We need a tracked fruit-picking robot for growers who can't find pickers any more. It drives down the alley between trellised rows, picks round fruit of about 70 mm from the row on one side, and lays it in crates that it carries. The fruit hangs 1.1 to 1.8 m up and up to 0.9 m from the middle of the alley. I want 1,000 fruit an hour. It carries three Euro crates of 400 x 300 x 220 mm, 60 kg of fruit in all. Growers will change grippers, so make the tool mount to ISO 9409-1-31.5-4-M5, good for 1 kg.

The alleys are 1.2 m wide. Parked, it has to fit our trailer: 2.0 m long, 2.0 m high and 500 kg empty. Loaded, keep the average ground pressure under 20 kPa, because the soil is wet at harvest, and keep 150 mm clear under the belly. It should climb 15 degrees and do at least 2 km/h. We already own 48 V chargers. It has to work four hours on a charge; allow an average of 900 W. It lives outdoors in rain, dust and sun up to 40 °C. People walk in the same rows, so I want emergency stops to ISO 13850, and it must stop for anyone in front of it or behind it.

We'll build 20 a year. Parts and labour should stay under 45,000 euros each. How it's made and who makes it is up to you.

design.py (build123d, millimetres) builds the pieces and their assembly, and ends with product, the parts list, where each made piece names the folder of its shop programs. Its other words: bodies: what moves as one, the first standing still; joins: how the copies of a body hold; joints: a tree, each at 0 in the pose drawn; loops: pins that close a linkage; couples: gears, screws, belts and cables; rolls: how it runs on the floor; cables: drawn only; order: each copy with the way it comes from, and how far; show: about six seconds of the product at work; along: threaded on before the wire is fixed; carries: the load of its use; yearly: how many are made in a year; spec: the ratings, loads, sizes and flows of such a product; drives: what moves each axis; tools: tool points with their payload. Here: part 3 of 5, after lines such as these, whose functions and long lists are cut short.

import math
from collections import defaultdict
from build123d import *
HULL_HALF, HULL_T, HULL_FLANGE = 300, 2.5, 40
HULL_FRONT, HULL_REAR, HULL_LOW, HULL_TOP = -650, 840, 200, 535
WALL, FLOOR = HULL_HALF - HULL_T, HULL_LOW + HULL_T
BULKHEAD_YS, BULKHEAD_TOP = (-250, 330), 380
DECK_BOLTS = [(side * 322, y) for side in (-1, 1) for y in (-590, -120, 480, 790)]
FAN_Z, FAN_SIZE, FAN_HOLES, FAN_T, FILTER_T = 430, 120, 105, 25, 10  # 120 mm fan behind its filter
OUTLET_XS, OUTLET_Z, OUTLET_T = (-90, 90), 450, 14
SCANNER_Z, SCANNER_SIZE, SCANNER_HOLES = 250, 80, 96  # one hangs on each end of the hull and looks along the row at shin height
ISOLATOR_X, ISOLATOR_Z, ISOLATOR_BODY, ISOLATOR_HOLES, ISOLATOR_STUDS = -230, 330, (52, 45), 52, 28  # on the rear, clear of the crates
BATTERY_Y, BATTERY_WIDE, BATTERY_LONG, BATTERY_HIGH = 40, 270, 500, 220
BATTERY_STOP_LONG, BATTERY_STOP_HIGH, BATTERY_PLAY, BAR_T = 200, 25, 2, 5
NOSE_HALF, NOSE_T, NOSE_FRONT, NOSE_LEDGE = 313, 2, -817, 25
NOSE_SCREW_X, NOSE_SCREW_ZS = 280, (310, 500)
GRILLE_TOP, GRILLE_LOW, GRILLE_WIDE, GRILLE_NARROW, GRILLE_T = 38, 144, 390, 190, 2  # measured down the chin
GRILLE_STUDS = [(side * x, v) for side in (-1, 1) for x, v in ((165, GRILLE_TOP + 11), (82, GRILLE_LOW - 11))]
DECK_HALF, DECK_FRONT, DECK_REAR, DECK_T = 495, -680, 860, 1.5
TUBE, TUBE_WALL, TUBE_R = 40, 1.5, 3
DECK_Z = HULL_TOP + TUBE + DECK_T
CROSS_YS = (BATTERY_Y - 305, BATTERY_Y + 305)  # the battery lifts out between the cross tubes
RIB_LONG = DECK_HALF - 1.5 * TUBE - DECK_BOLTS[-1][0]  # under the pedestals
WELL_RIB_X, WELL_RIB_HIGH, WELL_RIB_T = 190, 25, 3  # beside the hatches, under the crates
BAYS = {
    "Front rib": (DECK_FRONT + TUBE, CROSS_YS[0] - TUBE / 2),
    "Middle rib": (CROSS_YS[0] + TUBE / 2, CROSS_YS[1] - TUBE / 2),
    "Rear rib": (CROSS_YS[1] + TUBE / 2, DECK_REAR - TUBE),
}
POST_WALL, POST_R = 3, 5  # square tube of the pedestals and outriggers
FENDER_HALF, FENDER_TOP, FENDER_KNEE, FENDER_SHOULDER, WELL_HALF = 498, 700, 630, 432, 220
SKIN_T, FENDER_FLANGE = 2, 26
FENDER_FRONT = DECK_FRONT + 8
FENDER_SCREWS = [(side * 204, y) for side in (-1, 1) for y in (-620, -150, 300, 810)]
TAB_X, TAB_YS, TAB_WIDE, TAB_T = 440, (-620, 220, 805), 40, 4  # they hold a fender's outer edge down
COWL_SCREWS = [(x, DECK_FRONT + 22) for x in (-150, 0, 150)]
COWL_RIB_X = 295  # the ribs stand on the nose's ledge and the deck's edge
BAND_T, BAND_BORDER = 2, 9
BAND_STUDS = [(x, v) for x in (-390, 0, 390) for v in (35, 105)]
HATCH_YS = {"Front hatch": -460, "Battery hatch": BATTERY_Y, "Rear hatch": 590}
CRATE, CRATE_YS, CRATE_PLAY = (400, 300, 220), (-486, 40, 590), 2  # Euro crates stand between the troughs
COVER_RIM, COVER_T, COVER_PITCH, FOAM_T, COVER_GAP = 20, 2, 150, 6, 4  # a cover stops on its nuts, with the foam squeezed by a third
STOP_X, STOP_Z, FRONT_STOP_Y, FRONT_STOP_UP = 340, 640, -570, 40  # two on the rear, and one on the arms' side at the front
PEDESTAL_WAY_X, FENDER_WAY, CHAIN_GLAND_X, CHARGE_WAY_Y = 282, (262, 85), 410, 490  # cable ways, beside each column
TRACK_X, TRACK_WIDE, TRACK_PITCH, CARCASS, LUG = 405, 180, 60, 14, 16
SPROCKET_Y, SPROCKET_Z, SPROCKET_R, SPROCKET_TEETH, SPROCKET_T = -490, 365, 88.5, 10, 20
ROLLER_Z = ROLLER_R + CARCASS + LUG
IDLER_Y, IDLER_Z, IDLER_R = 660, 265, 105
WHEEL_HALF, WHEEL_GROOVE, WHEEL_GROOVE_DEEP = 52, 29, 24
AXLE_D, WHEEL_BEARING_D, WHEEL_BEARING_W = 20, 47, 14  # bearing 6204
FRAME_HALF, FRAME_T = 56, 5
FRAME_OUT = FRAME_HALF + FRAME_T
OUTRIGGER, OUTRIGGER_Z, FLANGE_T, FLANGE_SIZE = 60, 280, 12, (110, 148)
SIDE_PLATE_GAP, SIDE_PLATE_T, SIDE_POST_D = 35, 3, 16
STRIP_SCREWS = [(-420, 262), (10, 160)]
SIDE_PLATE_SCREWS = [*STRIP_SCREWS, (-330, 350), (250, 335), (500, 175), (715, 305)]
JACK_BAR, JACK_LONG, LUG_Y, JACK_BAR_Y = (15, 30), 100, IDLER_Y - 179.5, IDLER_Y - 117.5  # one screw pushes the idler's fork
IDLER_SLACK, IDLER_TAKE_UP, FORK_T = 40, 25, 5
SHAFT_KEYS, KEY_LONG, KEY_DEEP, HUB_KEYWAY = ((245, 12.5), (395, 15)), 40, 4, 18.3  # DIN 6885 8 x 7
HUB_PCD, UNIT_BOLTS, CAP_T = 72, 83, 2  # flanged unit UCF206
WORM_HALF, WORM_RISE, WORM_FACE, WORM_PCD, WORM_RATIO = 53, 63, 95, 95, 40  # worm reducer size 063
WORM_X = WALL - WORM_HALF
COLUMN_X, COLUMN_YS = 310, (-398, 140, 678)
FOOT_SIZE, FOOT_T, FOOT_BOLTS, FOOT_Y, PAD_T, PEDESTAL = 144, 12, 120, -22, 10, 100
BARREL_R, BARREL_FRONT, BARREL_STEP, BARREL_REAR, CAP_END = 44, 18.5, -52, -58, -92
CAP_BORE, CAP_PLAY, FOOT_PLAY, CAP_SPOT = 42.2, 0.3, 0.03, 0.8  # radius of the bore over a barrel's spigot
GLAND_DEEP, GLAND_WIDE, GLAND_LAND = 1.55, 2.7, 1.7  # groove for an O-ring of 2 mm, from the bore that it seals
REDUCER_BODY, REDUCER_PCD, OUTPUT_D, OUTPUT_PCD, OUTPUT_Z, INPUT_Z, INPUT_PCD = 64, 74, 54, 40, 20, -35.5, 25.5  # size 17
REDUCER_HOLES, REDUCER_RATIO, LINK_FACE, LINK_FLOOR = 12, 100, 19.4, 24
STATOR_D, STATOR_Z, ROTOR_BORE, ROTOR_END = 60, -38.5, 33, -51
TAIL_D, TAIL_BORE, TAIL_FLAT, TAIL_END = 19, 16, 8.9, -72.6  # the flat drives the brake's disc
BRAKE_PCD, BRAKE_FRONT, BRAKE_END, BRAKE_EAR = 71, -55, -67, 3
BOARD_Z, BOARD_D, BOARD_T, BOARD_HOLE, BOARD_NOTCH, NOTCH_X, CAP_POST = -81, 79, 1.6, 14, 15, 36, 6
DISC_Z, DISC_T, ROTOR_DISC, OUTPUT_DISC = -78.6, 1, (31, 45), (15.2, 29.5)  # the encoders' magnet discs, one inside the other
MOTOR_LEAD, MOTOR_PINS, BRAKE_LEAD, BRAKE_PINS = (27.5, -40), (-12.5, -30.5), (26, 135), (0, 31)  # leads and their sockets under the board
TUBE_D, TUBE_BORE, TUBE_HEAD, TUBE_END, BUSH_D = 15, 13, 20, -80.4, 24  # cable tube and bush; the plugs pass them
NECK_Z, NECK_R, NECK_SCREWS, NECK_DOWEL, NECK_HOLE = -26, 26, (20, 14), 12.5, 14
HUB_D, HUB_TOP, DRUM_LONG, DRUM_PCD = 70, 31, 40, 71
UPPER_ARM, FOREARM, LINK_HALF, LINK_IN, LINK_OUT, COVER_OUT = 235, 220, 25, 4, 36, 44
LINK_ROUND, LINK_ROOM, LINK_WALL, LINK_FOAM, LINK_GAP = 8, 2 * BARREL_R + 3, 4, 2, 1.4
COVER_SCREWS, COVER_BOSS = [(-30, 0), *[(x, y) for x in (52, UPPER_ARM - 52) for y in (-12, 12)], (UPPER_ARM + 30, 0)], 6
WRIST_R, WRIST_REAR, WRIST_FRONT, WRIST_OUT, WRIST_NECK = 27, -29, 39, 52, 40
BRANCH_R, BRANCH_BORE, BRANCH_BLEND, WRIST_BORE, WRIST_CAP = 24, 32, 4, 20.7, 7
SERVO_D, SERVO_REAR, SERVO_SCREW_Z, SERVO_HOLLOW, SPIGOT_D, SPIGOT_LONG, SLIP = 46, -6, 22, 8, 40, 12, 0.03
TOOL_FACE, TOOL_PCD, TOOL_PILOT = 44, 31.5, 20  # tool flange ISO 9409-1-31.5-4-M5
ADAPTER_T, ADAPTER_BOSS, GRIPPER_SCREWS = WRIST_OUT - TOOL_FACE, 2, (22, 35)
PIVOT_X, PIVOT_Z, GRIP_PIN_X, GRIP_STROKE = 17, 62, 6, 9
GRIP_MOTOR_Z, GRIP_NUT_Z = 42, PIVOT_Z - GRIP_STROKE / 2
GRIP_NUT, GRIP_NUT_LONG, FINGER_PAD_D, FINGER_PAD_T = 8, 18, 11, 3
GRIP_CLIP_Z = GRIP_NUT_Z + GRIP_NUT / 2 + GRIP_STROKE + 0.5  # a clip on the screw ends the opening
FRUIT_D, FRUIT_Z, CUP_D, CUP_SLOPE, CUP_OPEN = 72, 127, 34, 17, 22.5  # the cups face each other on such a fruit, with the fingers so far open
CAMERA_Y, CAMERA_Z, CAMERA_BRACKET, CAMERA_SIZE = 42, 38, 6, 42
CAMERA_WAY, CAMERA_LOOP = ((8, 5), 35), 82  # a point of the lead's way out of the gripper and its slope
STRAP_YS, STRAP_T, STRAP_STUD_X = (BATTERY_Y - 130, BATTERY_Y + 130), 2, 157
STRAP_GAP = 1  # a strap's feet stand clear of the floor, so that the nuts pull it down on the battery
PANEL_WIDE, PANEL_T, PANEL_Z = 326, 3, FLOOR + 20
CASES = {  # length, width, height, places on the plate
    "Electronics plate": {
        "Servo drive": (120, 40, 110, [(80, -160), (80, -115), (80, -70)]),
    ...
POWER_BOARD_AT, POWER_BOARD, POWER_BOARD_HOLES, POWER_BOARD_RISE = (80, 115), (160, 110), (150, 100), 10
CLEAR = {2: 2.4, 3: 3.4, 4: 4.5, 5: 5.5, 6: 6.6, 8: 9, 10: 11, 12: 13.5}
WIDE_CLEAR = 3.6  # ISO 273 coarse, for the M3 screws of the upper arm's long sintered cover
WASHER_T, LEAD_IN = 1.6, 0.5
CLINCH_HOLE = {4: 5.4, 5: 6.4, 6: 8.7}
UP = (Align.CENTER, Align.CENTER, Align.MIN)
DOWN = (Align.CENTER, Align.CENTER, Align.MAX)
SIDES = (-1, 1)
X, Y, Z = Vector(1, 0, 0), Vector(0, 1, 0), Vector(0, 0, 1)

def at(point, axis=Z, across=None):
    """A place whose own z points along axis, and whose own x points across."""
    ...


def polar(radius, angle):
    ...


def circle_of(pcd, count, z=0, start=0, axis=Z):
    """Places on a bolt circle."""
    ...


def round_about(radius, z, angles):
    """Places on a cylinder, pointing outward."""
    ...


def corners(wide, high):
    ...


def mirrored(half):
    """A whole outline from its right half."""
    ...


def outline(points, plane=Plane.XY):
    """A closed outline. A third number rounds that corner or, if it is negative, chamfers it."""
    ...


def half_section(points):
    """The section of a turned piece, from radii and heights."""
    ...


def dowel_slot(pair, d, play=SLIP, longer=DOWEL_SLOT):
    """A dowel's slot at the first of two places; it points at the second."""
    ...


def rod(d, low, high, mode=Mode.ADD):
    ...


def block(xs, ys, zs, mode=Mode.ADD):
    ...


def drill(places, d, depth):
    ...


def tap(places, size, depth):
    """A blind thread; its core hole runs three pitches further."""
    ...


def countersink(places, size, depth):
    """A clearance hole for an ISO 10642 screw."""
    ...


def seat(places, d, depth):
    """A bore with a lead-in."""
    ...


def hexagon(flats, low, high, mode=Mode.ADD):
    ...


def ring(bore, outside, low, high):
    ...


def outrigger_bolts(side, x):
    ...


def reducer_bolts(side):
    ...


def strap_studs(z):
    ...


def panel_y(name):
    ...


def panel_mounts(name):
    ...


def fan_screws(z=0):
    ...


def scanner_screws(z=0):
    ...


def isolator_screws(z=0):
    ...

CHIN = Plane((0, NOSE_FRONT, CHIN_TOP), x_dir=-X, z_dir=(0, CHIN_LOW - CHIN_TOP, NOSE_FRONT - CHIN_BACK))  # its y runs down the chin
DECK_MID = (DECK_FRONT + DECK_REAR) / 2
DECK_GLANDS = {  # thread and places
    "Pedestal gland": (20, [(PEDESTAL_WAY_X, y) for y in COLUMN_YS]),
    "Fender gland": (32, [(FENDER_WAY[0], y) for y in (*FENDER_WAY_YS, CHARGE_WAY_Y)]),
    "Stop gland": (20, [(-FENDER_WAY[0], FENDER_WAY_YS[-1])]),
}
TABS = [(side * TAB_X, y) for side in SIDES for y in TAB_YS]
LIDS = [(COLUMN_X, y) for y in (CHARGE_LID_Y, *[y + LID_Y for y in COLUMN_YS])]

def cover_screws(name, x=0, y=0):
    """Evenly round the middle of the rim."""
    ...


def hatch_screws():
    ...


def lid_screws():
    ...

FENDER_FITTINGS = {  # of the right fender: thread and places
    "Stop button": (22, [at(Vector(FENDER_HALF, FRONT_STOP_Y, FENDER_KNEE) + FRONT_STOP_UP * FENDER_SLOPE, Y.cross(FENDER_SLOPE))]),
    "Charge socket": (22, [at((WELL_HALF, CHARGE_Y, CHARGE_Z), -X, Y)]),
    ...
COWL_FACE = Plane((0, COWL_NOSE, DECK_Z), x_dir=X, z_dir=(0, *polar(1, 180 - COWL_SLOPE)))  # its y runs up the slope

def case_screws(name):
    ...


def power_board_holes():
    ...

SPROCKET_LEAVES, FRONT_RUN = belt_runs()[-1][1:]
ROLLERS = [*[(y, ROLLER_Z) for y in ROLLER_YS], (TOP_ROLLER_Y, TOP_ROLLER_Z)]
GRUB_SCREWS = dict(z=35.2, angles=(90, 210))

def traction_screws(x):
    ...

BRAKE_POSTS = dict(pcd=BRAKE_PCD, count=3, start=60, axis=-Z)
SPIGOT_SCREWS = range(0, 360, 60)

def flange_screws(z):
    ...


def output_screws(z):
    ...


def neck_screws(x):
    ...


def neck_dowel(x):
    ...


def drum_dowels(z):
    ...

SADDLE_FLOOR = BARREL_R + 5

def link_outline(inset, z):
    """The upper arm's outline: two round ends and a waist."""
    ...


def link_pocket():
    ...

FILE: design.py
def make_upper_arm():
    with BuildPart() as link:
        extrude(link_outline(0, LINK_IN), LINK_OUT - LINK_IN)
        fillet(link.edges().group_by(Axis.Z)[0], LINK_ROUND)
        drill([at((x, 0, LINK_IN), -Z) for x in (0, UPPER_ARM)], LINK_ROOM, LINK_FACE - LINK_IN)  # room for the barrels
        drill([at((UPPER_ARM, 0, LINK_FACE), -Z)], OUTPUT_D + 0.04, OUTPUT_Z - LINK_FACE)
        extrude(link_outline(LINK_WALL, LINK_FLOOR), LINK_OUT - LINK_FLOOR, mode=Mode.SUBTRACT)
        extrude(link_pocket(), LINK_FLOOR, mode=Mode.SUBTRACT)
        drill([(0, 0, LINK_FLOOR)], BUSH_D, LINK_FLOOR)
        drill(circle_of(DRUM_PCD, 6, LINK_FLOOR, 30), CLEAR[4], LINK_FLOOR)
        drill(drum_dowels(LINK_FLOOR), 4 + SLIP, LINK_FLOOR)
        drill([(UPPER_ARM, 0, LINK_FLOOR)], TUBE_D, LINK_FLOOR)
        drill([Pos(UPPER_ARM, 0) * place for place in output_screws(LINK_FLOOR)], CLEAR[3], LINK_FLOOR)
        tap([(x, y, LINK_FLOOR) for x, y in COVER_SCREWS], 3, 6)
    return link.part


def make_cable_bush(hole, panel):
    r, under = hole / 2 - 0.05, -panel - 0.2
    with BuildPart() as bush:
        revolve(half_section([(r - 1, 1.5, 0.8), (r + 1.5, 1.5, 0.8), (r + 1.5, 0), (r, 0), (r, under), (r + 0.5, under), (r - 0.4, -9), (r - 1, -9)]), Axis.Z)
        with PolarLocations(r, 6):  # slits between the barbed fingers
            Box(4, 2, 9, align=DOWN, mode=Mode.SUBTRACT)
    return bush.part


def make_upper_arm_gasket():
    """Soft closed-cell EPDM sponge with an adhesive back, drawn as it is cut."""
    with BuildPart() as gasket:
        extrude(link_outline(0, 0) - link_outline(LINK_WALL, 0), LINK_FOAM)
    return gasket.part


def make_upper_arm_cover():
    """It stops on its bosses, with the gasket squeezed by a third."""
    rim = LINK_OUT + LINK_GAP
    with BuildPart(mode=Mode.PRIVATE) as room:
        extrude(link_outline(2, rim), COVER_OUT - rim - 2)
        fillet(room.edges().group_by(Axis.Z)[-1], 4)
    with BuildPart() as cover:
        extrude(link_outline(0, rim), COVER_OUT - rim)
        fillet(cover.edges().group_by(Axis.Z)[-1], 6)
        add(room.part, mode=Mode.SUBTRACT)
        with Locations(*[(x, y, LINK_FLOOR) for x, y in COVER_SCREWS]):
            Cylinder(5, COVER_OUT - LINK_FLOOR - 1, align=UP)
        drill([(x, y, COVER_OUT) for x, y in COVER_SCREWS], WIDE_CLEAR, COVER_OUT)
        drill([(x, y, COVER_OUT) for x, y in COVER_SCREWS], 6.4, COVER_OUT - LINK_FLOOR - COVER_BOSS)
    return cover.part


FOREARM_END = FOREARM - WRIST_NECK
FOREARM_SADDLE = at((-NECK_Z, 0, 0), X, Z)  # the elbow barrel's place on the forearm, whose z runs to the wrist


def forearm_section():
    root, collar = BARREL_R - 9, FOREARM_END - SPIGOT_LONG - 1
    return half_section([(NECK_HOLE / 2, root), (NECK_R, root), (NECK_R, 60), (20, 140), (20, collar - 14), (25, collar - 4), (25, collar), (SPIGOT_D / 2, collar), (SPIGOT_D / 2, FOREARM_END, -0.5), (16, FOREARM_END, -0.5), (16, SADDLE_FLOOR), (NECK_HOLE / 2, SADDLE_FLOOR)])


def spigot_keyway(end):
    """Open at the spigot's end; the dowel in the next housing's socket runs in it."""
    with BuildSketch(Plane((0, SPIGOT_D / 2, end), x_dir=Z, z_dir=Y)) as slot:
        SlotCenterToCenter(SPIGOT_LONG + 2, 4 + SLIP)
    return slot.sketch


def make_forearm():
    with BuildPart() as tube:
        revolve(forearm_section(), Axis.Z)
        with Locations(FOREARM_SADDLE):
            Cylinder(BARREL_R, 200, mode=Mode.SUBTRACT)
        drill([FOREARM_SADDLE * place for place in neck_screws(SADDLE_FLOOR)], CLEAR[4], 10)
        drill([FOREARM_SADDLE * neck_dowel(SADDLE_FLOOR)], 5 + SLIP, 10)
        drill(round_about(SPIGOT_D / 2, FOREARM_END - SPIGOT_LONG / 2, SPIGOT_SCREWS), 3, 5)
        extrude(spigot_keyway(FOREARM_END), -4.5, mode=Mode.SUBTRACT)
    return tube.part


def make_reducer_housing():
    with BuildPart() as case:
        rod(REDUCER_BODY, -28.5, OUTPUT_Z - 1)
        chamfer(case.edges().filter_by(GeomType.CIRCLE), 0.8)
        rod(84, 0, 7)
        drill(flange_screws(7), 3.5, 7)
        rod(OUTPUT_D + 0.1, 2, OUTPUT_Z, Mode.SUBTRACT)
        Hole(12.05)
    return case.part


def make_reducer_output():
    with BuildPart() as disc:
        add(ring(24.9, OUTPUT_D, 2.1, OUTPUT_Z))
        drill(output_screws(OUTPUT_Z), 3, 4.5)
    return disc.part


def make_reducer_input():
    with BuildPart() as shaft:
        rod(24, INPUT_Z, OUTPUT_Z - 1)
        rod(32, INPUT_Z, -28.6)
        drill(circle_of(INPUT_PCD, 6, INPUT_Z, axis=-Z), 3, 5)
        Hole(9.5)
    return shaft.part


def make_stator():
    with BuildPart() as stator:
        revolve(half_section([(21.5, STATOR_Z), (22.8, STATOR_Z), (22.8, STATOR_Z + 4.5, -1.3), (28.2, STATOR_Z + 4.5, -1.3), (28.2, STATOR_Z), (STATOR_D / 2, STATOR_Z), (STATOR_D / 2, STATOR_Z - 10),
                              (28.2, STATOR_Z - 10), (28.2, STATOR_Z - 14.5, -1.3), (22.8, STATOR_Z - 14.5, -1.3), (22.8, STATOR_Z - 10), (21.5, STATOR_Z - 10)]), Axis.Z)
    return stator.part


def make_rotor():
    return ring(ROTOR_BORE, 41.8, STATOR_Z - 12, STATOR_Z + 2)

def make_brake():
    ears = BARREL_REAR - BRAKE_EAR
    with BuildPart() as brake:
        revolve(half_section([(12, BRAKE_FRONT), (27, BRAKE_FRONT), (27, BRAKE_FRONT + 1.5), (STATOR_D / 2, BRAKE_FRONT + 1.5), (STATOR_D / 2, BRAKE_END), (12, BRAKE_END),
                              (12, -61.1), (24.1, -61.1), (24.1, -57.9), (12, -57.9)]), Axis.Z)
        with BuildSketch(Plane.XY.offset(ears)):
            with PolarLocations(BRAKE_PCD / 2 - 3, 3, 60):
                SlotCenterToCenter(6, 9)
        extrude(amount=BRAKE_EAR)
        drill(circle_of(z=ears, **BRAKE_POSTS), CLEAR[3], BRAKE_EAR)
        drill([(*polar(28, MOTOR_LEAD[1]), BRAKE_FRONT + 2)], 6.5, 15)  # way for the motor's leads
    return brake.part


def make_brake_disc():
    """It slides on to the flat of the rotor's tail."""
    bore = TAIL_D / 2
    with BuildPart() as disc:
        revolve(half_section([(bore, -56), (11.5, -56), (11.5, -58), (24, -58), (24, -61), (11.5, -61), (11.5, BRAKE_END), (bore, BRAKE_END)]), Axis.Z)
        block((TAIL_FLAT + SLIP, 10), (-4, 4), (BRAKE_END, -56))
    return disc.part


def make_magnet_disc(bore, outside):
    return ring(bore, outside, DISC_Z - DISC_T, DISC_Z)


def make_joint_seal():
    """Drawn free: it is stretched on to the reducer, and its lip is bent back by the link's face."""
    seat, free, lip = REDUCER_BODY / 2, REDUCER_BODY / 2 - 0.7, LINK_FACE + 0.8
    with BuildPart() as seal:
        revolve(half_section([(free, 11), (seat + 5, 11), (seat + 4, 15), (seat + 2, 15), (seat + 6.5, lip), (seat + 5.5, lip), (free, 16)]), Axis.Z)
    return seal.part


# ---------------------------------------------------------------- wrist and gripper

WRIST_SOCKET = at((-WRIST_NECK, 0, 0), X, Z)  # the face of the spigot that carries a wrist housing
CAP_SCREW_Y = 24
SOCKET_DOWEL = at((0, BRANCH_R, -SPIGOT_LONG / 2), Y)


def spigot_screws(radius):
    return round_about(radius, -SPIGOT_LONG / 2, SPIGOT_SCREWS)


def servo_screws(radius):
    return round_about(radius, SERVO_SCREW_Z, (0, 120, 240))


def wrist_cap_screws(z):
    return [at((0, side * CAP_SCREW_Y, z), -Z) for side in SIDES]


def make_wrist_housing():
    mouth = WRIST_SOCKET * at((0, 0, -SPIGOT_LONG), -Z)
    with BuildPart() as housing:
        rod(2 * WRIST_R, WRIST_REAR, WRIST_FRONT)
        with Locations(WRIST_SOCKET * Pos(0, 0, -SPIGOT_LONG)):
            Cylinder(BRANCH_R, WRIST_NECK + SPIGOT_LONG, align=UP)
        fillet([e for e in housing.edges() if e.geom_type not in (GeomType.LINE, GeomType.CIRCLE)], BRANCH_BLEND)
        Hole(WRIST_BORE)
        seat([Pos(0, 0, WRIST_FRONT)], SERVO_D + SLIP, WRIST_FRONT - SERVO_REAR)
        seat([at((0, 0, WRIST_REAR), -Z)], 2 * WRIST_BORE, 1)
        seat([mouth], SPIGOT_D + SLIP, SPIGOT_LONG)
        drill([mouth], BRANCH_BORE, WRIST_NECK)
        drill([WRIST_SOCKET * place for place in spigot_screws(BRANCH_R)], CLEAR[3], 6)
        drill([WRIST_SOCKET * SOCKET_DOWEL], 3.98, 6)
        countersink(servo_screws(WRIST_R), 3, 6)
        tap(wrist_cap_screws(WRIST_REAR), 2, 6.5)
    return housing.part


def make_wrist_cap():
    back, spigot, root = WRIST_REAR - WRIST_CAP, WRIST_BORE - CAP_PLAY, WRIST_BORE - GLAND_DEEP
    near, far, end = (WRIST_REAR + GLAND_LAND + more for more in (0, GLAND_WIDE, GLAND_WIDE + 1.6))
    groove = [(spigot, far), (root, far), (root, near), (spigot, near)]
    with BuildPart() as cap:
        revolve(half_section([(WRIST_R, WRIST_REAR), (WRIST_R, back, 4), (0, back), (0, back + 2), (17.5, back + 2, 2), (17.5, end), (spigot, end, -0.5), *groove, (spigot, WRIST_REAR)]), Axis.Z)
        drill(wrist_cap_screws(back), 2.5, WRIST_CAP)
        with BuildSketch(Plane.XY.offset(back)):
            with Locations(*[(0, side * (CAP_SCREW_Y + 3)) for side in SIDES]):
                SlotCenterToCenter(6, 4.8, rotation=90)
        extrude(amount=WRIST_CAP - 2.5, mode=Mode.SUBTRACT)
    return cap.part


def make_wrist_servo():
    with BuildPart() as case:
        rod(SERVO_D, SERVO_REAR, WRIST_FRONT)
        chamfer(case.edges().sort_by(Axis.Z)[0], 0.5)
        drill([(0, 0, WRIST_FRONT)], SPIGOT_D + 0.1, 12)
        Hole(SERVO_HOLLOW / 2)
        drill(servo_screws(SERVO_D / 2), 3, 5)
    return case.part


def servo_output(face):
    with BuildPart() as output:
        rod(SPIGOT_D, WRIST_FRONT - 11.9, face)
        chamfer(output.edges().sort_by(Axis.Z)[-1], 0.5)
        Hole(SERVO_HOLLOW / 2)
    return output.part


def make_wrist_output():
    with BuildPart() as output:
        add(servo_output(WRIST_OUT))
        drill([Pos(0, 0, WRIST_OUT) * place for place in spigot_screws(SPIGOT_D / 2)], 3, 6)
        extrude(spigot_keyway(WRIST_OUT), -4.5, mode=Mode.SUBTRACT)
    return output.part


def tool_screws(z):
    return circle_of(TOOL_PCD, 4, z)


def tool_dowel(z):
    return Pos(*polar(TOOL_PCD / 2, 45), z)


def make_tool_flange():
    with BuildPart() as output:
        add(servo_output(TOOL_FACE))
        seat([Pos(0, 0, TOOL_FACE)], TOOL_PILOT, 4)
        drill(tool_screws(TOOL_FACE), 5, 10)
        drill([tool_dowel(TOOL_FACE)], 5 + SLIP, 5)
    return output.part


# The gripper's origin is the face of its adapter; the fingers open along x, and the camera is at +y.
FINGER_HALF, GRIP_WALL = 8, 3


def gripper_screws(z):
    return [Pos(x, y, z) for x, y in corners(*GRIPPER_SCREWS)]


def adapter_section():
    pilot, low = (TOOL_PILOT - SLIP) / 2, -ADAPTER_T
    half = [(8, ADAPTER_BOSS), (pilot, ADAPTER_BOSS, -0.5), (pilot, 0), (24, 0, -0.3)]
    return half_section([*half, *[(r, low - z, *rest) for r, z, *rest in half[::-1]]])


def make_tool_adapter():
    with BuildPart() as adapter:
        revolve(adapter_section(), Axis.Z)
        countersink(tool_screws(0), 5, ADAPTER_T)
        drill([tool_dowel(0)], 4.98, ADAPTER_T)
        drill(gripper_screws(0), 3, ADAPTER_T)
    return adapter.part


def camera_way(along):
    (y, z), slope = CAMERA_WAY
    return Vector(0, y, z) + Vector(0, *polar(along, slope))


def make_gripper_body():
    with BuildPart() as body:
        with BuildSketch(Plane.XY.offset(4)):
            Circle(24)
        extrude(amount=-4)
        with BuildSketch(Plane.XY.offset(4)):
            Circle(24)
        with BuildSketch(Plane.XY.offset(24)):
            RectangleRounded(46, 28, 9)
        loft()
        with BuildSketch(Plane.XY.offset(24)):
            RectangleRounded(46, 28, 9)
        extrude(amount=GRIP_MOTOR_Z + GRIP_WALL - 24)
        for side in SIDES:  # cheeks for the fingers' pins
            cheek = mirrored([(14, GRIP_MOTOR_Z), (23, PIVOT_Z - 6), (23, PIVOT_Z + 7, 6)])
            extrude(outline(cheek, Plane.XZ.offset(side * (FINGER_HALF + 0.4))), 5, dir=-side * Y)
        extrude(outline(mirrored([(17, 5), (17, CAMERA_Y + 8, 5)]), Plane.XY.offset(CAMERA_Z)), -CAMERA_BRACKET)  # camera bracket
        seat([at((0, 0, 0), -Z)], TOOL_PILOT + 0.2, ADAPTER_BOSS + 0.5)
        extrude(dowel_slot([tool_dowel(5), Pos(0, 0, 5)], 5, play=0.2, longer=0.4), -5, mode=Mode.SUBTRACT)
        drill(gripper_screws(4), CLEAR[3], 4)
        drill(gripper_screws(CAMERA_Z), 6.2, CAMERA_Z - 4)
        drill([at((0, 0, 0), -Z)], 16.4, GRIP_MOTOR_Z)
        drill([(0, 0, GRIP_MOTOR_Z + GRIP_WALL)], 6, GRIP_WALL)
        drill([(side * 5.5, 0, GRIP_MOTOR_Z + GRIP_WALL) for side in SIDES], CLEAR[2], GRIP_WALL)
        drill([at((side * PIVOT_X, 14, PIVOT_Z), Y) for side in SIDES], 3.1, 28)
        drill([(side * 10, CAMERA_Y, CAMERA_Z) for side in SIDES], CLEAR[3], CAMERA_BRACKET)
        drill([at(camera_way(30), camera_way(1) - camera_way(0))], 6, 33)  # it is shut with silicone once the lead is in
    return body.part


def make_gripper_nut():
    with BuildPart() as nut:
        Box(GRIP_NUT_LONG, GRIP_NUT, GRIP_NUT)
        Hole(2.5)
        drill([at((side * GRIP_PIN_X, GRIP_NUT / 2, 0), Y) for side in SIDES], 2.98, GRIP_NUT)
    return nut.part


# A fingertip is a cup with four pads. Its origin is the point where their faces would meet; z points to the fruit.
CUP = Pos(PIVOT_X, 0, PIVOT_Z) * Rot(0, -CUP_OPEN, 0) * at((FRUIT_D / 2 / polar(1, CUP_SLOPE)[0] - PIVOT_X, 0, FRUIT_Z - PIVOT_Z), -X, Z)
CUP_FLOOR = -FINGER_PAD_T / polar(1, CUP_SLOPE)[0]
PAD_SEATS = [CUP * Rot(0, 0, 90 * k) * Rot(0, -CUP_SLOPE, 0) * Pos(FRUIT_D / 2 * math.tan(math.radians(CUP_SLOPE)), 0, -FINGER_PAD_T) for k in range(4)]


def make_finger():
    """The finger on the +x side, shut."""
    rise = math.tan(math.radians(CUP_SLOPE))
    back = (CUP * Pos(-4, 0, -6)).position
    sole, heel = ((CUP * Pos(-u, 0, CUP_FLOOR + u * rise)).position for u in (CUP_D / 3, CUP_D / 2 + 1))  # the blade runs flush into a pad's seat
    blade = [(PIVOT_X - 4, PIVOT_Z), (PIVOT_X + 5, PIVOT_Z), (PIVOT_X + 8, 110, 25), *[(p.X, p.Z) for p in (back, sole, heel)], (PIVOT_X - 1, 92, 15)]
    slant = math.degrees(math.atan2(GRIP_NUT_Z - PIVOT_Z, GRIP_PIN_X - PIVOT_X))
    with BuildPart(mode=Mode.PRIVATE) as hollow:
        with BuildSketch(Plane.XY.offset(CUP_FLOOR + CUP_D * rise)) as rim:
            Rectangle(2 * CUP_D, 2 * CUP_D)
        loft([rim.sketch.face(), Vertex(0, 0, CUP_FLOOR)])
    with BuildPart(mode=Mode.PRIVATE) as cup:
        revolve(half_section([(0, -7), (9, -7, 20), (CUP_D / 2, -2.5, 2), (CUP_D / 2, 3), (0, 3)]), Axis.Z)
        add(hollow.part, mode=Mode.SUBTRACT)
    with BuildPart() as finger:
        with BuildSketch(Plane.XZ):
            add(outline(blade))
            with Locations(Location((PIVOT_X, PIVOT_Z), slant)):
                Circle(5.2)
                Rectangle(14, 10, align=(Align.MIN, Align.CENTER))
                Circle(1.65, mode=Mode.SUBTRACT)
                with Locations((14, 0)):
                    SlotCenterToCenter(7, 3.3, mode=Mode.SUBTRACT)
        extrude(amount=FINGER_HALF, both=True)
        with Locations(CUP):
            add(cup.part)
        block((0, PIVOT_X - 5.2), (-4.4, 4.4), (PIVOT_Z - 15, PIVOT_Z + 5), Mode.SUBTRACT)  # the lever is a fork round the nut
        block((0, PIVOT_X), (-4.4, 4.4), (PIVOT_Z - 15, PIVOT_Z - 5.2), Mode.SUBTRACT)
    return finger.part


def make_finger_pad():
    with BuildPart() as pad:
        rod(FINGER_PAD_D, 0, FINGER_PAD_T)
    return pad.part


def make_gripper_motor():
    with BuildPart() as case:
        rod(16, -34, 0)
        drill([(0, 0, 0)], 5.1, 12)
        drill([(side * 5.5, 0, 0) for side in SIDES], 2, 4)
    return case.part


def make_gripper_screw():
    groove = GRIP_CLIP_Z - GRIP_MOTOR_Z
    with BuildPart() as screw:
        revolve(half_section([(0, -11.9), (2.5, -11.9), (2.5, groove), (1.6, groove), (1.6, groove + 0.65), (2.5, groove + 0.65), (2.5, groove + 2.5, -0.5), (0, groove + 2.5)]), Axis.Z)
    return screw.part


def make_gripper_clip():
    with BuildPart() as clip:
        add(ring(3.2, 7, 0, 0.6))
        block((-1.35, 1.35), (-4, 0), (0, 0.6), Mode.SUBTRACT)
    return clip.part


def make_camera():
    with BuildPart() as camera:
        with BuildSketch():
            RectangleRounded(CAMERA_SIZE, CAMERA_SIZE, 8)
        extrude(amount=23)
        chamfer(camera.edges().group_by(Axis.Z)[-1], 1)
        drill([(side * 9, 0, 23) for side in SIDES], 9, 1)  # lenses
        drill([at((side * 10, 0, 0), -Z) for side in SIDES], 3, 5)
    return camera.part


# ---------------------------------------------------------------- standard parts


def make_screw(kind, size, length):
    with BuildPart() as screw:
        if kind == "ISO10642":
            revolve(half_section([(0, 0), (1.12 * size, 0), (size / 2, -0.62 * size), (size / 2, -length, -0.1 * size), (0, -length)]), Axis.Z)
            hexagon(0.62 * size, -0.45 * size, 0, Mode.SUBTRACT)
            return screw.part
        rod(size, -length, 0)
        if kind == "ISO4026":
            hexagon(size / 2, -size / 3, 0, Mode.SUBTRACT)
        elif kind == "ISO4762":
            rod({2: 3.8, 3: 5.5, 4: 7, 5: 8.5, 6: 10, 8: 13}[size], 0, size)
            hexagon(0.78 * size, 0.45 * size, size, Mode.SUBTRACT)
        elif kind == "ISO7380":
            head, high = {3: (5.7, 1.65), 4: (7.6, 2.2), 5: (9.5, 2.75), 6: (10.5, 3.3), 8: (14, 4.4)}[size]
            revolve(half_section([(0, 0), (head / 2, 0), (head / 2, 0.25 * high), (0.38 * head, 0.72 * high), (0.22 * head, high), (0, high)]), Axis.Z)
            hexagon(0.6 * size, 0.3 * high, high, Mode.SUBTRACT)
        elif kind == "ISO4017":
            hexagon(FLATS[size], 0, 0.63 * size)
        else:
            flats, high, flange = FLANGE_BOLT_HEADS[size]
            hexagon(flats, 0, high)
            revolve(half_section([(0, 0), (flange / 2, 0), (flange / 2, 0.15 * size), (0.45 * flats, 0.35 * size), (0, 0.35 * size)]), Axis.Z)
    return screw.part


FLATS = {3: 5.5, 4: 7, 5: 8, 6: 10, 8: 13, 10: 16, 12: 18}
FLANGE_BOLT_HEADS = {8: (13, 8.1, 18), 10: (15, 9.2, 22.3), 12: (16, 11.5, 26.6)}


def make_nut(size, high, insert=0):
    with BuildPart() as nut:
        hexagon(FLATS[size], 0, high)
        if insert:
            rod(0.94 * FLATS[size], high, high + insert)
        Hole(size / 2)
    return nut.part


def make_clinch_nut(size):
    with BuildPart() as nut:
        rod(*{4: (7.9, 0, 2), 5: (8.7, 0, 2), 6: (11, 0, 4)}[size])
        rod(CLINCH_HOLE[size], -0.9, 0)
        Hole(size / 2)
    return nut.part


def make_pin(size, length):
    with BuildPart() as pin:
        rod(size, 0, length)
        chamfer(pin.edges().filter_by(GeomType.CIRCLE), 0.1 * size)
    return pin.part


def make_o_ring(bore, cord):
    with BuildPart() as seal:
        Torus((bore + cord) / 2, cord / 2)
    return seal.part


def make_standoff(size, length, stud):
    with BuildPart() as post:
        hexagon(FLATS[size], 0, length)
        rod(size, -stud, 0)
        drill([(0, 0, length)], size, min(2.6 * size, length - 2))
    return post.part


# ---------------------------------------------------------------- putting it together
# Each joint has the name of the body that it moves.

PLACES, BODIES = defaultdict(list), defaultdict(list, chassis=[])
JOINS, JOINTS, COUPLES, LOOPS, DRIVES, TOOLS, CABLES = ([] for _ in range(7))
HERE = Pos()


def point(frame, local=(0, 0, 0)):
    return [round(v, 3) for v in (frame * Pos(local)).position]


def heading(frame, local=Z):
    return [round(v, 5) for v in ((frame * Pos(local)).position - frame.position).normalized()]


def raised(places, by):
    return [place * Pos(0, 0, by) for place in places]


def joint(name, on, frame, travel=None, kind="hinge"):
    """A joint about or along the frame's z."""
    JOINTS.append({"name": name, "type": kind, "on": on, "moves": name, "at": point(frame), "axis": heading(frame), **({"range": list(travel)} if travel else {})})
    return name


def drive(name, by, rated, peak, speed, brake=True):
    DRIVES.append({"joint": name, "by": by, "rated": rated, "peak": peak, "speed": speed, "brake": brake})


def join(how, copies, to):
    JOINS.extend([copy, to, how] for copy in copies)


class Bench:
    """A group that is built up by itself, in a frame of its own, and then mounted as one."""

    def __init__(self, name, frame=HERE, body="chassis"):
        self.name, self.frame, self.body, self.steps = name, frame, body, []

    def copy(self, piece, place=HERE, body=None):
        PLACES[piece].append(self.frame * place)
        BODIES[body or self.body].append(f"{piece}-{len(PLACES[piece])}")
        return BODIES[body or self.body][-1]

    def step(self, copies, *moves):
        """The moves lead from the copies' place outward."""
        path = [[round(v * move.length, 3) for v in heading(self.frame, move)] for move in moves]
        way = {"from": heading(self.frame, moves[0]), "travel": round(moves[0].length, 1)} if len(moves) == 1 else {"path": path} if moves else {}
        self.steps.append({"put": copies, **way})
        return copies

    def put(self, piece, place=HERE, *moves, body=None, **joins):
        copies = self.step([self.copy(piece, place, body)], *moves)
        for how, others in joins.items():
            join(how, others if isinstance(others, list) else [others], copies[0])
        return copies[0]

    def fasten(self, piece, places, travel=None, body=None):
        """Screws, nuts, studs and washers come along their own axes."""
        travel = travel or float(piece.split("x")[-1]) + 10
        ways = defaultdict(list)
        for place in places:
            ways[tuple(heading(place))].append(self.copy(piece, place, body))
        return [copy for way, copies in ways.items() for copy in self.step(copies, Vector(way) * travel)]

    def mount(self, other, *moves):
        self.steps.append({"group": other.name, "steps": other.steps})
        self.step(["@" + other.name], *moves)


def cable(d, *legs, finish="black rubber"):
    """Each leg is a body, a frame and points in it. A corner is rounded to three diameters, or to a fourth number."""
    stops = [(body, Vector(point(frame, tuple(p)[:3])), (*p, 3.05 * d)[3]) for body, frame, points in legs for p in points]
    runs = [b[1] - a[1] for a, b in zip(stops, stops[1:])]
    through = [(*stops[0][:2], runs[0])]
    for (body, corner, radius), before, after in zip(stops[1:], runs, runs[1:]):
        cut = radius * math.tan(math.radians(before.get_angle(after)) / 2)
        through += [(body, corner - before.normalized() * cut, before), (body, corner + after.normalized() * cut, after)] if cut > 0.1 else [(body, corner, after)]
    through.append((*stops[-1][:2], runs[-1]))
    through = [stop for stop, last in zip(through, [None, *through]) if not last or (stop[1] - last[1]).length > 0.5]
    CABLES.append({"d": d, "finish": finish, "through": [[body, point(HERE, p), heading(HERE, way)] for body, p, way in through]})


def fixed(*points):
    return "chassis", HERE, points


# ---------------------------------------------------------------- chassis


def build_hull(robot):
    hull = robot.put("Hull")
    front = robot.put("Hull front", Pos(0, HULL_FRONT), -50 * Y, weld=hull)
    rear = robot.put("Hull rear", Pos(0, HULL_REAR - HULL_T), 50 * Y, weld=hull)
    for side, y in zip(SIDES, BULKHEAD_YS):
        robot.put("Battery stop", Pos(0, BATTERY_Y + side * ((BATTERY_LONG + BAR_T) / 2 + BATTERY_PLAY), FLOOR), 350 * Z, weld=hull)
        robot.put("Bulkhead", Pos(0, y - HULL_T / 2), 350 * Z, weld=hull)
    join("press", robot.step([robot.copy("Stud M6x16", place) for place in strap_studs(HULL_LOW)], -25 * Z), hull)
    fan, isolator = at((0, HULL_FRONT + HULL_T, FAN_Z), Y, -X), at((ISOLATOR_X, HULL_REAR, ISOLATOR_Z), Y, -X)
    outlets = [at((x, HULL_REAR, OUTLET_Z), Y, -X) for x in OUTLET_XS]
    scanners = [at((0, y, SCANNER_Z), way * Y, way * X) for way, y in zip(SIDES, (HULL_FRONT, HULL_REAR))]

    def clinch(size, wall, seat, screws):
        join("press", robot.fasten(f"Clinch nut M{size}", [seat * screw * Rot(180, 0, 0) for screw in screws(-HULL_T)], 10), wall)

    for wall, seat in ((front, fan), *[(rear, outlet) for outlet in outlets]):
        clinch(4, wall, seat, fan_screws)
    for wall, seat, screws in ((front, scanners[0], scanner_screws), (rear, scanners[1], scanner_screws), (rear, isolator, isolator_screws)):
        clinch(5, wall, seat, screws)

    nose = Bench("nose")
    skin = nose.put("Nose")
    for side, piece in zip(SIDES, ("Left cheek", "Right cheek")):
        cheek = nose.put(piece, HERE, side * 70 * X, weld=skin)
        join("press", nose.fasten("Clinch nut M6", [at((side * NOSE_SCREW_X, HULL_FRONT - NOSE_T, z), -Y) for z in NOSE_SCREW_ZS], 10), cheek)
    grille = Bench("grille", CHIN.location)
    studded(grille, "Grille", "Stud M4x10", GRILLE_STUDS, GRILLE_T)
    nose.mount(grille, 20 * CHIN.z_dir)
    nose.fasten("Lock nut M4", [CHIN.location * at((u, v, -NOSE_T), -Z) for u, v in GRILLE_STUDS], 15)
    robot.mount(nose, -50 * Y)
    seats = [at((side * NOSE_SCREW_X, HULL_FRONT + HULL_T, z), Y) for side in SIDES for z in NOSE_SCREW_ZS]
    robot.fasten("Washer M6", seats, 10)
    robot.fasten("Cap screw M6x12", raised(seats, WASHER_T))

    robot.put("Fan filter", fan, 20 * Y, 200 * Z)
    robot.put("Fan", fan * Pos(0, 0, FILTER_T), 20 * Y, 200 * Z)
    robot.fasten("Cap screw M4x40", [fan * screw for screw in fan_screws(FILTER_T + FAN_T)])
    robot.fasten("Outlet filter", outlets, 30)
    robot.fasten("Cap screw M4x20", [outlet * screw for outlet in outlets for screw in fan_screws(OUTLET_T)])
    robot.fasten("Scanner", scanners, 30)
    robot.fasten("Cap screw M5x10", [scanner * screw for scanner in scanners for screw in scanner_screws(4)])
    robot.fasten("Isolator", [isolator], 90)
    robot.fasten("Cap screw M5x16", [isolator * screw for screw in isolator_screws(10)])


def studded(bench, piece, stud, spots, thickness):
    """A trim plate with its studs pressed in from the front."""
    plate = bench.put(piece)
    join("press", bench.step([bench.copy(stud, at((u, v, thickness), -Z)) for u, v in spots], 20 * Z), plate)


def build_wheel(name, piece, frame):
    wheel, shoulder = Bench(name, frame), WHEEL_HALF - WHEEL_BEARING_W
    rim = wheel.put(piece, body=joint(name, "chassis", frame))
    ends = [at((0, 0, side * shoulder), side * Z) for side in SIDES]
    liners = wheel.fasten("Tolerance ring", ends, 30, name)
    join("press", liners, rim)
    rings = [[wheel.copy("Wheel bearing inner ring", end), wheel.copy("Wheel bearing outer ring", end, name)] for end in ends]
    wheel.step(rings[0], -30 * Z)
    wheel.put("Axle", HERE, 120 * Z, press=[inner for inner, _ in rings])
    wheel.step(rings[1], 30 * Z)
    for (_, outer), liner in zip(rings, liners):
        join("press", [outer], liner)
    wheel.fasten("Axle collar", raised(ends, WHEEL_BEARING_W), 15)
    return wheel, rim


def build_traction(robot, side, hand):
    """The worm reducer with its motor, inside the hull."""
    sprocket, worm = f"{hand} track", f"{hand} worm"
    unit = Bench(f"{hand} gear motor", at((side * WORM_X, SPROCKET_Y, SPROCKET_Z), X, Y))
    face = at((WORM_FACE, WORM_RISE, 0), X, Z)
    joint(sprocket, "chassis", unit.frame)
    joint(worm, "chassis", unit.frame * face)
    _, wheel, screw = unit.step([unit.copy("Worm housing"), unit.copy("Worm wheel", Rot(0, 0, SPROCKET_LEAVES), sprocket), unit.copy("Worm", face, worm)])
    motor = unit.step([unit.copy("Traction motor", face), unit.copy("Traction motor shaft", face, worm)], 50 * X)
    unit.fasten("Cap screw M6x16", traction_screws(WORM_FACE + 8))
    robot.mount(unit, -side * 10 * X, 300 * Z)
    robot.fasten("Flange bolt M8x16", reducer_bolts(side))
    COUPLES.append({"follows": worm, "drive": sprocket, "ratio": WORM_RATIO, "between": [screw, wheel], "unit": True})
    drive(sprocket, motor, 90, 220, 450)


def build_track_unit(robot, side, hand):
    out, sprocket, tooth = side * X, f"{hand} track", Vector(0, *polar(1, SPROCKET_LEAVES))
    frame = Bench(f"{hand} track frame")
    plates = [frame.put("Outer plate", Pos(side * (TRACK_X + FRAME_HALF + FRAME_T / 2), 0))]
    tubes = [frame.put("Outrigger", at((side * (HULL_HALF + FLANGE_T), y, OUTRIGGER_Z), out, side * Y), -50 * out, weld=plates[0]) for y in BULKHEAD_YS]
    plates.append(frame.put("Inner plate", Pos(side * (TRACK_X - FRAME_HALF - FRAME_T / 2), 0), -60 * out, weld=tubes))
    for y, tube in zip(BULKHEAD_YS, tubes):
        frame.put("Outrigger flange", at((side * HULL_HALF, y, OUTRIGGER_Z), out, Y), -30 * out, weld=tube)

    def faces(y, z):
        return [at((side * TRACK_X + way * side * FRAME_OUT, y, z), way * out, Y) for way in (1, -1)]

    frame.put("Tension lug", Pos(side * TRACK_X, LUG_Y, IDLER_Z), 200 * Z, weld=plates)
    join("weld", frame.fasten("Side plate post", [faces(y, z)[0] for y, z in SIDE_PLATE_SCREWS], 50), plates[0])

    rims = {}
    for k, (y, z) in enumerate(ROLLERS, 1):
        wheel, rims[f"{hand} roller {k}"] = build_wheel(f"{hand} roller {k}", "Roller", at((side * TRACK_X, y, z), X, Y))
        frame.mount(wheel, (-120 if z == ROLLER_Z else 120) * Z)
        frame.fasten("Flange bolt M12x25", faces(y, z))
    wheel, rims[f"{hand} idler"] = build_wheel(f"{hand} idler", "Idler", at((side * TRACK_X, IDLER_Y, IDLER_Z), X, Y))
    frame.mount(wheel, 200 * Y)
    frame.put("Tension bar", Pos(side * TRACK_X, JACK_BAR_Y, IDLER_Z), 150 * out)
    frame.fasten("Tension link", faces(IDLER_Y, IDLER_Z), 30)
    frame.fasten("Flange bolt M8x20", raised(faces(JACK_BAR_Y, IDLER_Z), FORK_T))
    frame.fasten("Flange bolt M12x30", raised(faces(IDLER_Y, IDLER_Z), FORK_T))
    jack = Bench(f"{hand} jack screw", Pos(side * TRACK_X, 0, IDLER_Z))  # a spanner reaches it through the plates' last window
    jack.put(f"Hex bolt M12x{JACK_LONG}", at((0, JACK_BAR_Y - JACK_BAR[0] / 2 - JACK_LONG, 0), -Y))
    jack.put("Nut M12", at((0, LUG_Y - JACK_BAR[0] / 2, 0), -Y), JACK_LONG * Y)
    frame.mount(jack, -64 * Y, 200 * Z)

    seat = at((side * (TRACK_X + FRAME_HALF), SPROCKET_Y, SPROCKET_Z), -out, Y)
    collar = at(seat.position, -out, tooth)
    frame.step([frame.copy("Flange bearing", seat), frame.copy("Flange bearing ring", collar, sprocket)], -150 * out)
    frame.put("Bearing cap", seat * at((0, 0, -FRAME_T), -Z, X), 20 * out)
    frame.fasten("Flange bolt M10x35", [seat * at((u, v, -FRAME_T - CAP_T), -Z) for u, v in corners(UNIT_BOLTS, UNIT_BOLTS)])
    frame.fasten("Lock nut M10", [seat * Pos(u, v, 14) for u, v in corners(UNIT_BOLTS, UNIT_BOLTS)], 30)

    shaft = Bench(f"{hand} drive shaft", at((0, SPROCKET_Y, SPROCKET_Z), out, tooth), sprocket)
    shaft.put("Drive shaft")
    for z, radius in SHAFT_KEYS:
        shaft.put("Key", at((radius - KEY_DEEP, 0, z), X, Z), 20 * X)
    shaft.put("Sprocket hub", Pos(0, 0, TRACK_X), 100 * Z)
    toothed = shaft.put("Sprocket", Pos(0, 0, TRACK_X), 80 * Z)
    shaft.fasten("Cap screw M8x30", circle_of(HUB_PCD, 6, TRACK_X + SPROCKET_T / 2))
    frame.mount(shaft, -180 * out)
    frame.fasten("Grub screw M6x5", [collar * place for place in round_about(19.99, **GRUB_SCREWS)], body=sprocket)

    robot.mount(frame, 150 * out)
    robot.fasten("Flange bolt M12x16", outrigger_bolts(side, WALL), 150)
    end = at((side * (WORM_X - WORM_HALF - 3), SPROCKET_Y, SPROCKET_Z), -out)
    robot.fasten("Large washer M10", [end], 15, sprocket)
    robot.fasten("Hex bolt M10x20", raised([end], 2.5), body=sprocket)
    return toothed, rims


def fit_track(robot, side, hand, toothed, rims):
    track = robot.copy("Track", Pos(side * TRACK_X, 0))
    robot.steps.append({"put": [track], "in_place": "wound"})  # it is endless, and is levered on from the side with the idler slackened
    COUPLES.extend({"follows": name, "drive": f"{hand} track", "between": [rim, toothed], "belt": track} for name, rim in rims.items())
    out, face = side * X, TRACK_X + FRAME_OUT + SIDE_PLATE_GAP
    robot.put("Side plate", Pos(side * (face + SIDE_PLATE_T / 2), 0), 30 * out)
    robot.put("Rubbing strip", Pos(side * (face + 1.5 * SIDE_PLATE_T), 0), 30 * out)
    robot.fasten("Button screw M8x16", [at((side * (face + SIDE_PLATE_T * (1 + (spot in STRIP_SCREWS))), *spot), out) for spot in SIDE_PLATE_SCREWS])


def panel_place(name):
    return Pos(0, panel_y(name), PANEL_Z + PANEL_T)


def build_electrics(robot):
    """They go in through the hatches."""
    robot.put("Battery", Pos(0, BATTERY_Y, FLOOR), 450 * Z)
    robot.step([robot.copy("Battery strap", Pos(0, y, FLOOR)) for y in STRAP_YS], 450 * Z)
    robot.fasten("Washer M6", strap_studs(FLOOR + STRAP_GAP + STRAP_T), 20)
    robot.fasten("Lock nut M6", strap_studs(FLOOR + STRAP_GAP + STRAP_T + WASHER_T), 20)

    for piece, cases in CASES.items():
        panel, mounts = Bench(piece.lower(), panel_place(piece)), [(x, panel_y(piece) + y) for x, y in panel_mounts(piece)]
        plate = panel.put(piece)
        join("press", panel.fasten("Clinch nut M4", [at((x, y, -PANEL_T), -Z) for name in cases for x, y in case_screws(name)], 10), plate)
        for name, (*_, spots) in cases.items():
            panel.step([panel.copy(name, Pos(spot)) for spot in spots], 120 * Z)
            panel.fasten("Cap screw M4x8", [Pos(x, y, 3) for x, y in case_screws(name)])
        if piece == "Electronics plate":
            panel.fasten("Standoff M3x10", [Pos(spot) for spot in power_board_holes()])
            panel.put("Power board", Pos(*POWER_BOARD_AT, POWER_BOARD_RISE), 120 * Z)
            panel.fasten("Cap screw M3x6", [Pos(x, y, POWER_BOARD_RISE + BOARD_T) for x, y in power_board_holes()])
        robot.fasten("Rubber mount", [Pos(x, y, FLOOR) for x, y in mounts], 30)
        robot.fasten("Cap screw M6x10", [at((x, y, HULL_LOW), -Z) for x, y in mounts])
        robot.mount(panel, 400 * Z)
        robot.fasten("Cap screw M6x10", [Pos(x, y, PANEL_Z + PANEL_T) for x, y in mounts])

def build_deck(robot):
    deck, level, inner_x = Bench("deck"), HULL_TOP + TUBE / 2, DECK_BOLTS[-1][0]
    cross = deck.step([deck.copy("Cross tube", at((0, y, level), X, Y)) for y in CROSS_YS])
    inner = [deck.put("Inner tube", at((side * inner_x, DECK_MID, level), Y, -X), 60 * Z, weld=cross) for side in SIDES]
    for side, tube in zip(SIDES, inner):
        join("weld", deck.fasten("Bolt sleeve", [Pos(x, y, HULL_TOP) for x, y in DECK_BOLTS if side * x > 0], 50), tube)
    ends = [deck.put("End tube", at((0, y - way * TUBE / 2, level), way * X, way * Y), 60 * Z, weld=inner) for way, y in zip(SIDES, (DECK_FRONT, DECK_REAR))]
    sides = [deck.put("Side tube", at((side * (DECK_HALF - TUBE / 2), DECK_MID, level), -side * Y, side * X), 60 * Z, weld=ends) for side in SIDES]
    ribs = [deck.put("Pedestal rib", Pos(inner_x + (TUBE + RIB_LONG) / 2, y + FOOT_Y + way * (PEDESTAL - POST_WALL) / 2, HULL_TOP), 60 * Z, weld=[inner[1], sides[1]]) for y in COLUMN_YS for way in SIDES]
    bearers = [ends[0], *cross, ends[1]]
    for k, (name, bay) in enumerate(BAYS.items()):
        ribs += [deck.put(name, at((side * WELL_RIB_X, sum(bay) / 2, DECK_Z - DECK_T - WELL_RIB_HIGH), Z, Y), 60 * Z, weld=bearers[k : k + 2]) for side in SIDES]

    top = Bench("deck plate")
    plate = top.put("Deck plate", Pos(0, 0, DECK_Z))
    join("press", top.fasten("Clinch nut M5", [at((x, y, DECK_Z - DECK_T), -Z) for x, y in FENDER_SCREWS], 10), plate)
    join("press", top.fasten("Clinch nut M6", [Pos(x, y, DECK_Z) for x, y in (*DECK_BOLTS, *hatch_screws())], 10), plate)
    join("press", top.step([top.copy("Stud M5x12", Pos(x, y, DECK_Z - DECK_T)) for x, y in COWL_SCREWS], -20 * Z), plate)
    deck.mount(top, 40 * Z)
    join("weld", [*cross, *inner, *ends, *sides, *ribs], plate)
    for y in COLUMN_YS:
        post = deck.put("Pedestal", Pos(COLUMN_X, y + FOOT_Y, DECK_Z), 40 * Z, weld=plate)
        pad = deck.put("Pedestal pad", Pos(COLUMN_X, y + FOOT_Y, FENDER_TOP - FOOT_T), 40 * Z, weld=post)
        join("press", deck.fasten("Dowel 6x20", [Pos(COLUMN_X + side * FOOT_BOLTS / 2, y + FOOT_Y, FENDER_TOP - FOOT_T - PAD_T) for side in SIDES]), pad)
    for name, (thread, spots) in DECK_GLANDS.items():
        if name == "Pedestal gland":  # it hangs into the hull, and its nut goes in through the pad's window
            deck.fasten(name, [at((x, y, DECK_Z - DECK_T), -Z) for x, y in spots], 60)
            deck.step([deck.copy(f"Panel nut M{thread}", Pos(x, y, DECK_Z)) for x, y in spots], 15 * Z, (COLUMN_X - PEDESTAL_WAY_X) * X, 130 * Z)
        else:
            panel_fitting(deck, name, [Pos(x, y, DECK_Z) for x, y in spots], thread, DECK_T)
    robot.mount(deck, 100 * Z)
    seats = [at((x, y, HULL_TOP - HULL_T), -Z) for x, y in DECK_BOLTS]
    robot.fasten("Washer M6", seats, 10)
    robot.fasten("Cap screw M6x55", raised(seats, WASHER_T))


def panel_fitting(bench, piece, places, size, wall=SKIN_T):
    bench.fasten(piece, places, 60)
    bench.fasten(f"Panel nut M{size}", [place * at((0, 0, -wall), -Z) for place in places], 50 if piece == "Stop button" else 25)


def fit_cover(robot, name, x, y, z, crate_stops=()):
    robot.put(f"{name} gasket", Pos(x, y, z - (FOAM_T - COVER_GAP) / 2), 150 * Z)
    cover = Bench(f"{name.lower()} {len(PLACES[name]) + 1}")
    plate = cover.put(name, Pos(x, y, z + COVER_GAP))
    for way, at_y in crate_stops:
        cover.put("Crate stop", at((0, at_y, z + COVER_GAP + COVER_T), Z, way * X), 30 * Z, weld=plate)
    robot.mount(cover, 150 * Z)
    robot.fasten("Sealing screw M6x8", [Pos(u, v, z + COVER_GAP + COVER_T) for u, v in cover_screws(name, x, y)])


def build_skin(robot):
    for side, piece in zip(SIDES, ("Left fender", "Right fender")):
        fender = Bench(piece.lower())
        shell = fender.put(piece)
        for way, end, y in zip(SIDES, ("Fender front", "Fender end"), (FENDER_FRONT, DECK_REAR)):
            fender.put(end, Pos(0, y - way * SKIN_T / 2) * Rot(0, 0, 90 - side * 90), way * 30 * Y, weld=shell)
        for y in TAB_YS:
            tab = Bench(f"tab {len(PLACES['Fender tab']) + 1}", at((side * TAB_X, y, DECK_Z), Z, side * X))
            strip = tab.put("Fender tab", weld=shell)
            tab.put("Clinch nut M5", Pos(0, 0, TAB_T), 10 * Z, press=strip)
            fender.mount(tab, -30 * Z)
        panel_fitting(fender, "Stop button", [at((side * STOP_X, DECK_REAR, STOP_Z), Y)], 22)
        if side > 0:
            join("press", fender.fasten("Clinch nut M6", [Pos(x, y, FENDER_TOP) for x, y in lid_screws()], 10), shell)
            for name, (thread, places) in FENDER_FITTINGS.items():
                panel_fitting(fender, name, places, thread)
        robot.mount(fender, 160 * Z)
    robot.fasten("Button screw M5x8", [*[Pos(x, y, DECK_Z + SKIN_T) for x, y in FENDER_SCREWS], *[at((x, y, DECK_Z - DECK_T), -Z) for x, y in TABS]])

    cowl, band = Bench("cowl"), Bench("band", COWL_FACE.location)
    hood = cowl.put("Cowl hood")
    walls = [hood, cowl.put("Cowl front", COWL_FACE.location, 30 * COWL_FACE.z_dir, weld=hood), cowl.put("Cowl back", HERE, 50 * Y, weld=hood)]
    for side in SIDES:
        cowl.put("Cowl rib", Pos(side * COWL_RIB_X, 0), -150 * Z, weld=walls)
    studded(band, "Front band", "Stud M5x12", BAND_STUDS, BAND_T)
    cowl.mount(band, 30 * COWL_FACE.z_dir)
    cowl.fasten("Lock nut M5", [COWL_FACE.location * at((u, v, -SKIN_T), -Z) for u, v in BAND_STUDS], 15)
    robot.mount(cowl, 160 * Z)
    robot.fasten("Lock nut M5", [Pos(x, y, DECK_Z + SKIN_T) for x, y in COWL_SCREWS], 20)

    for (name, y), crate in zip(HATCH_YS.items(), CRATE_YS):  # the cowl stops the first crate at the front
        fit_cover(robot, name, 0, y, DECK_Z, [(way, crate + way * (CRATE[1] / 2 + CRATE_PLAY)) for way in SIDES if way > 0 or name != "Front hatch"])
    for x, y in LIDS:
        fit_cover(robot, "Service lid", x, y, FENDER_TOP)
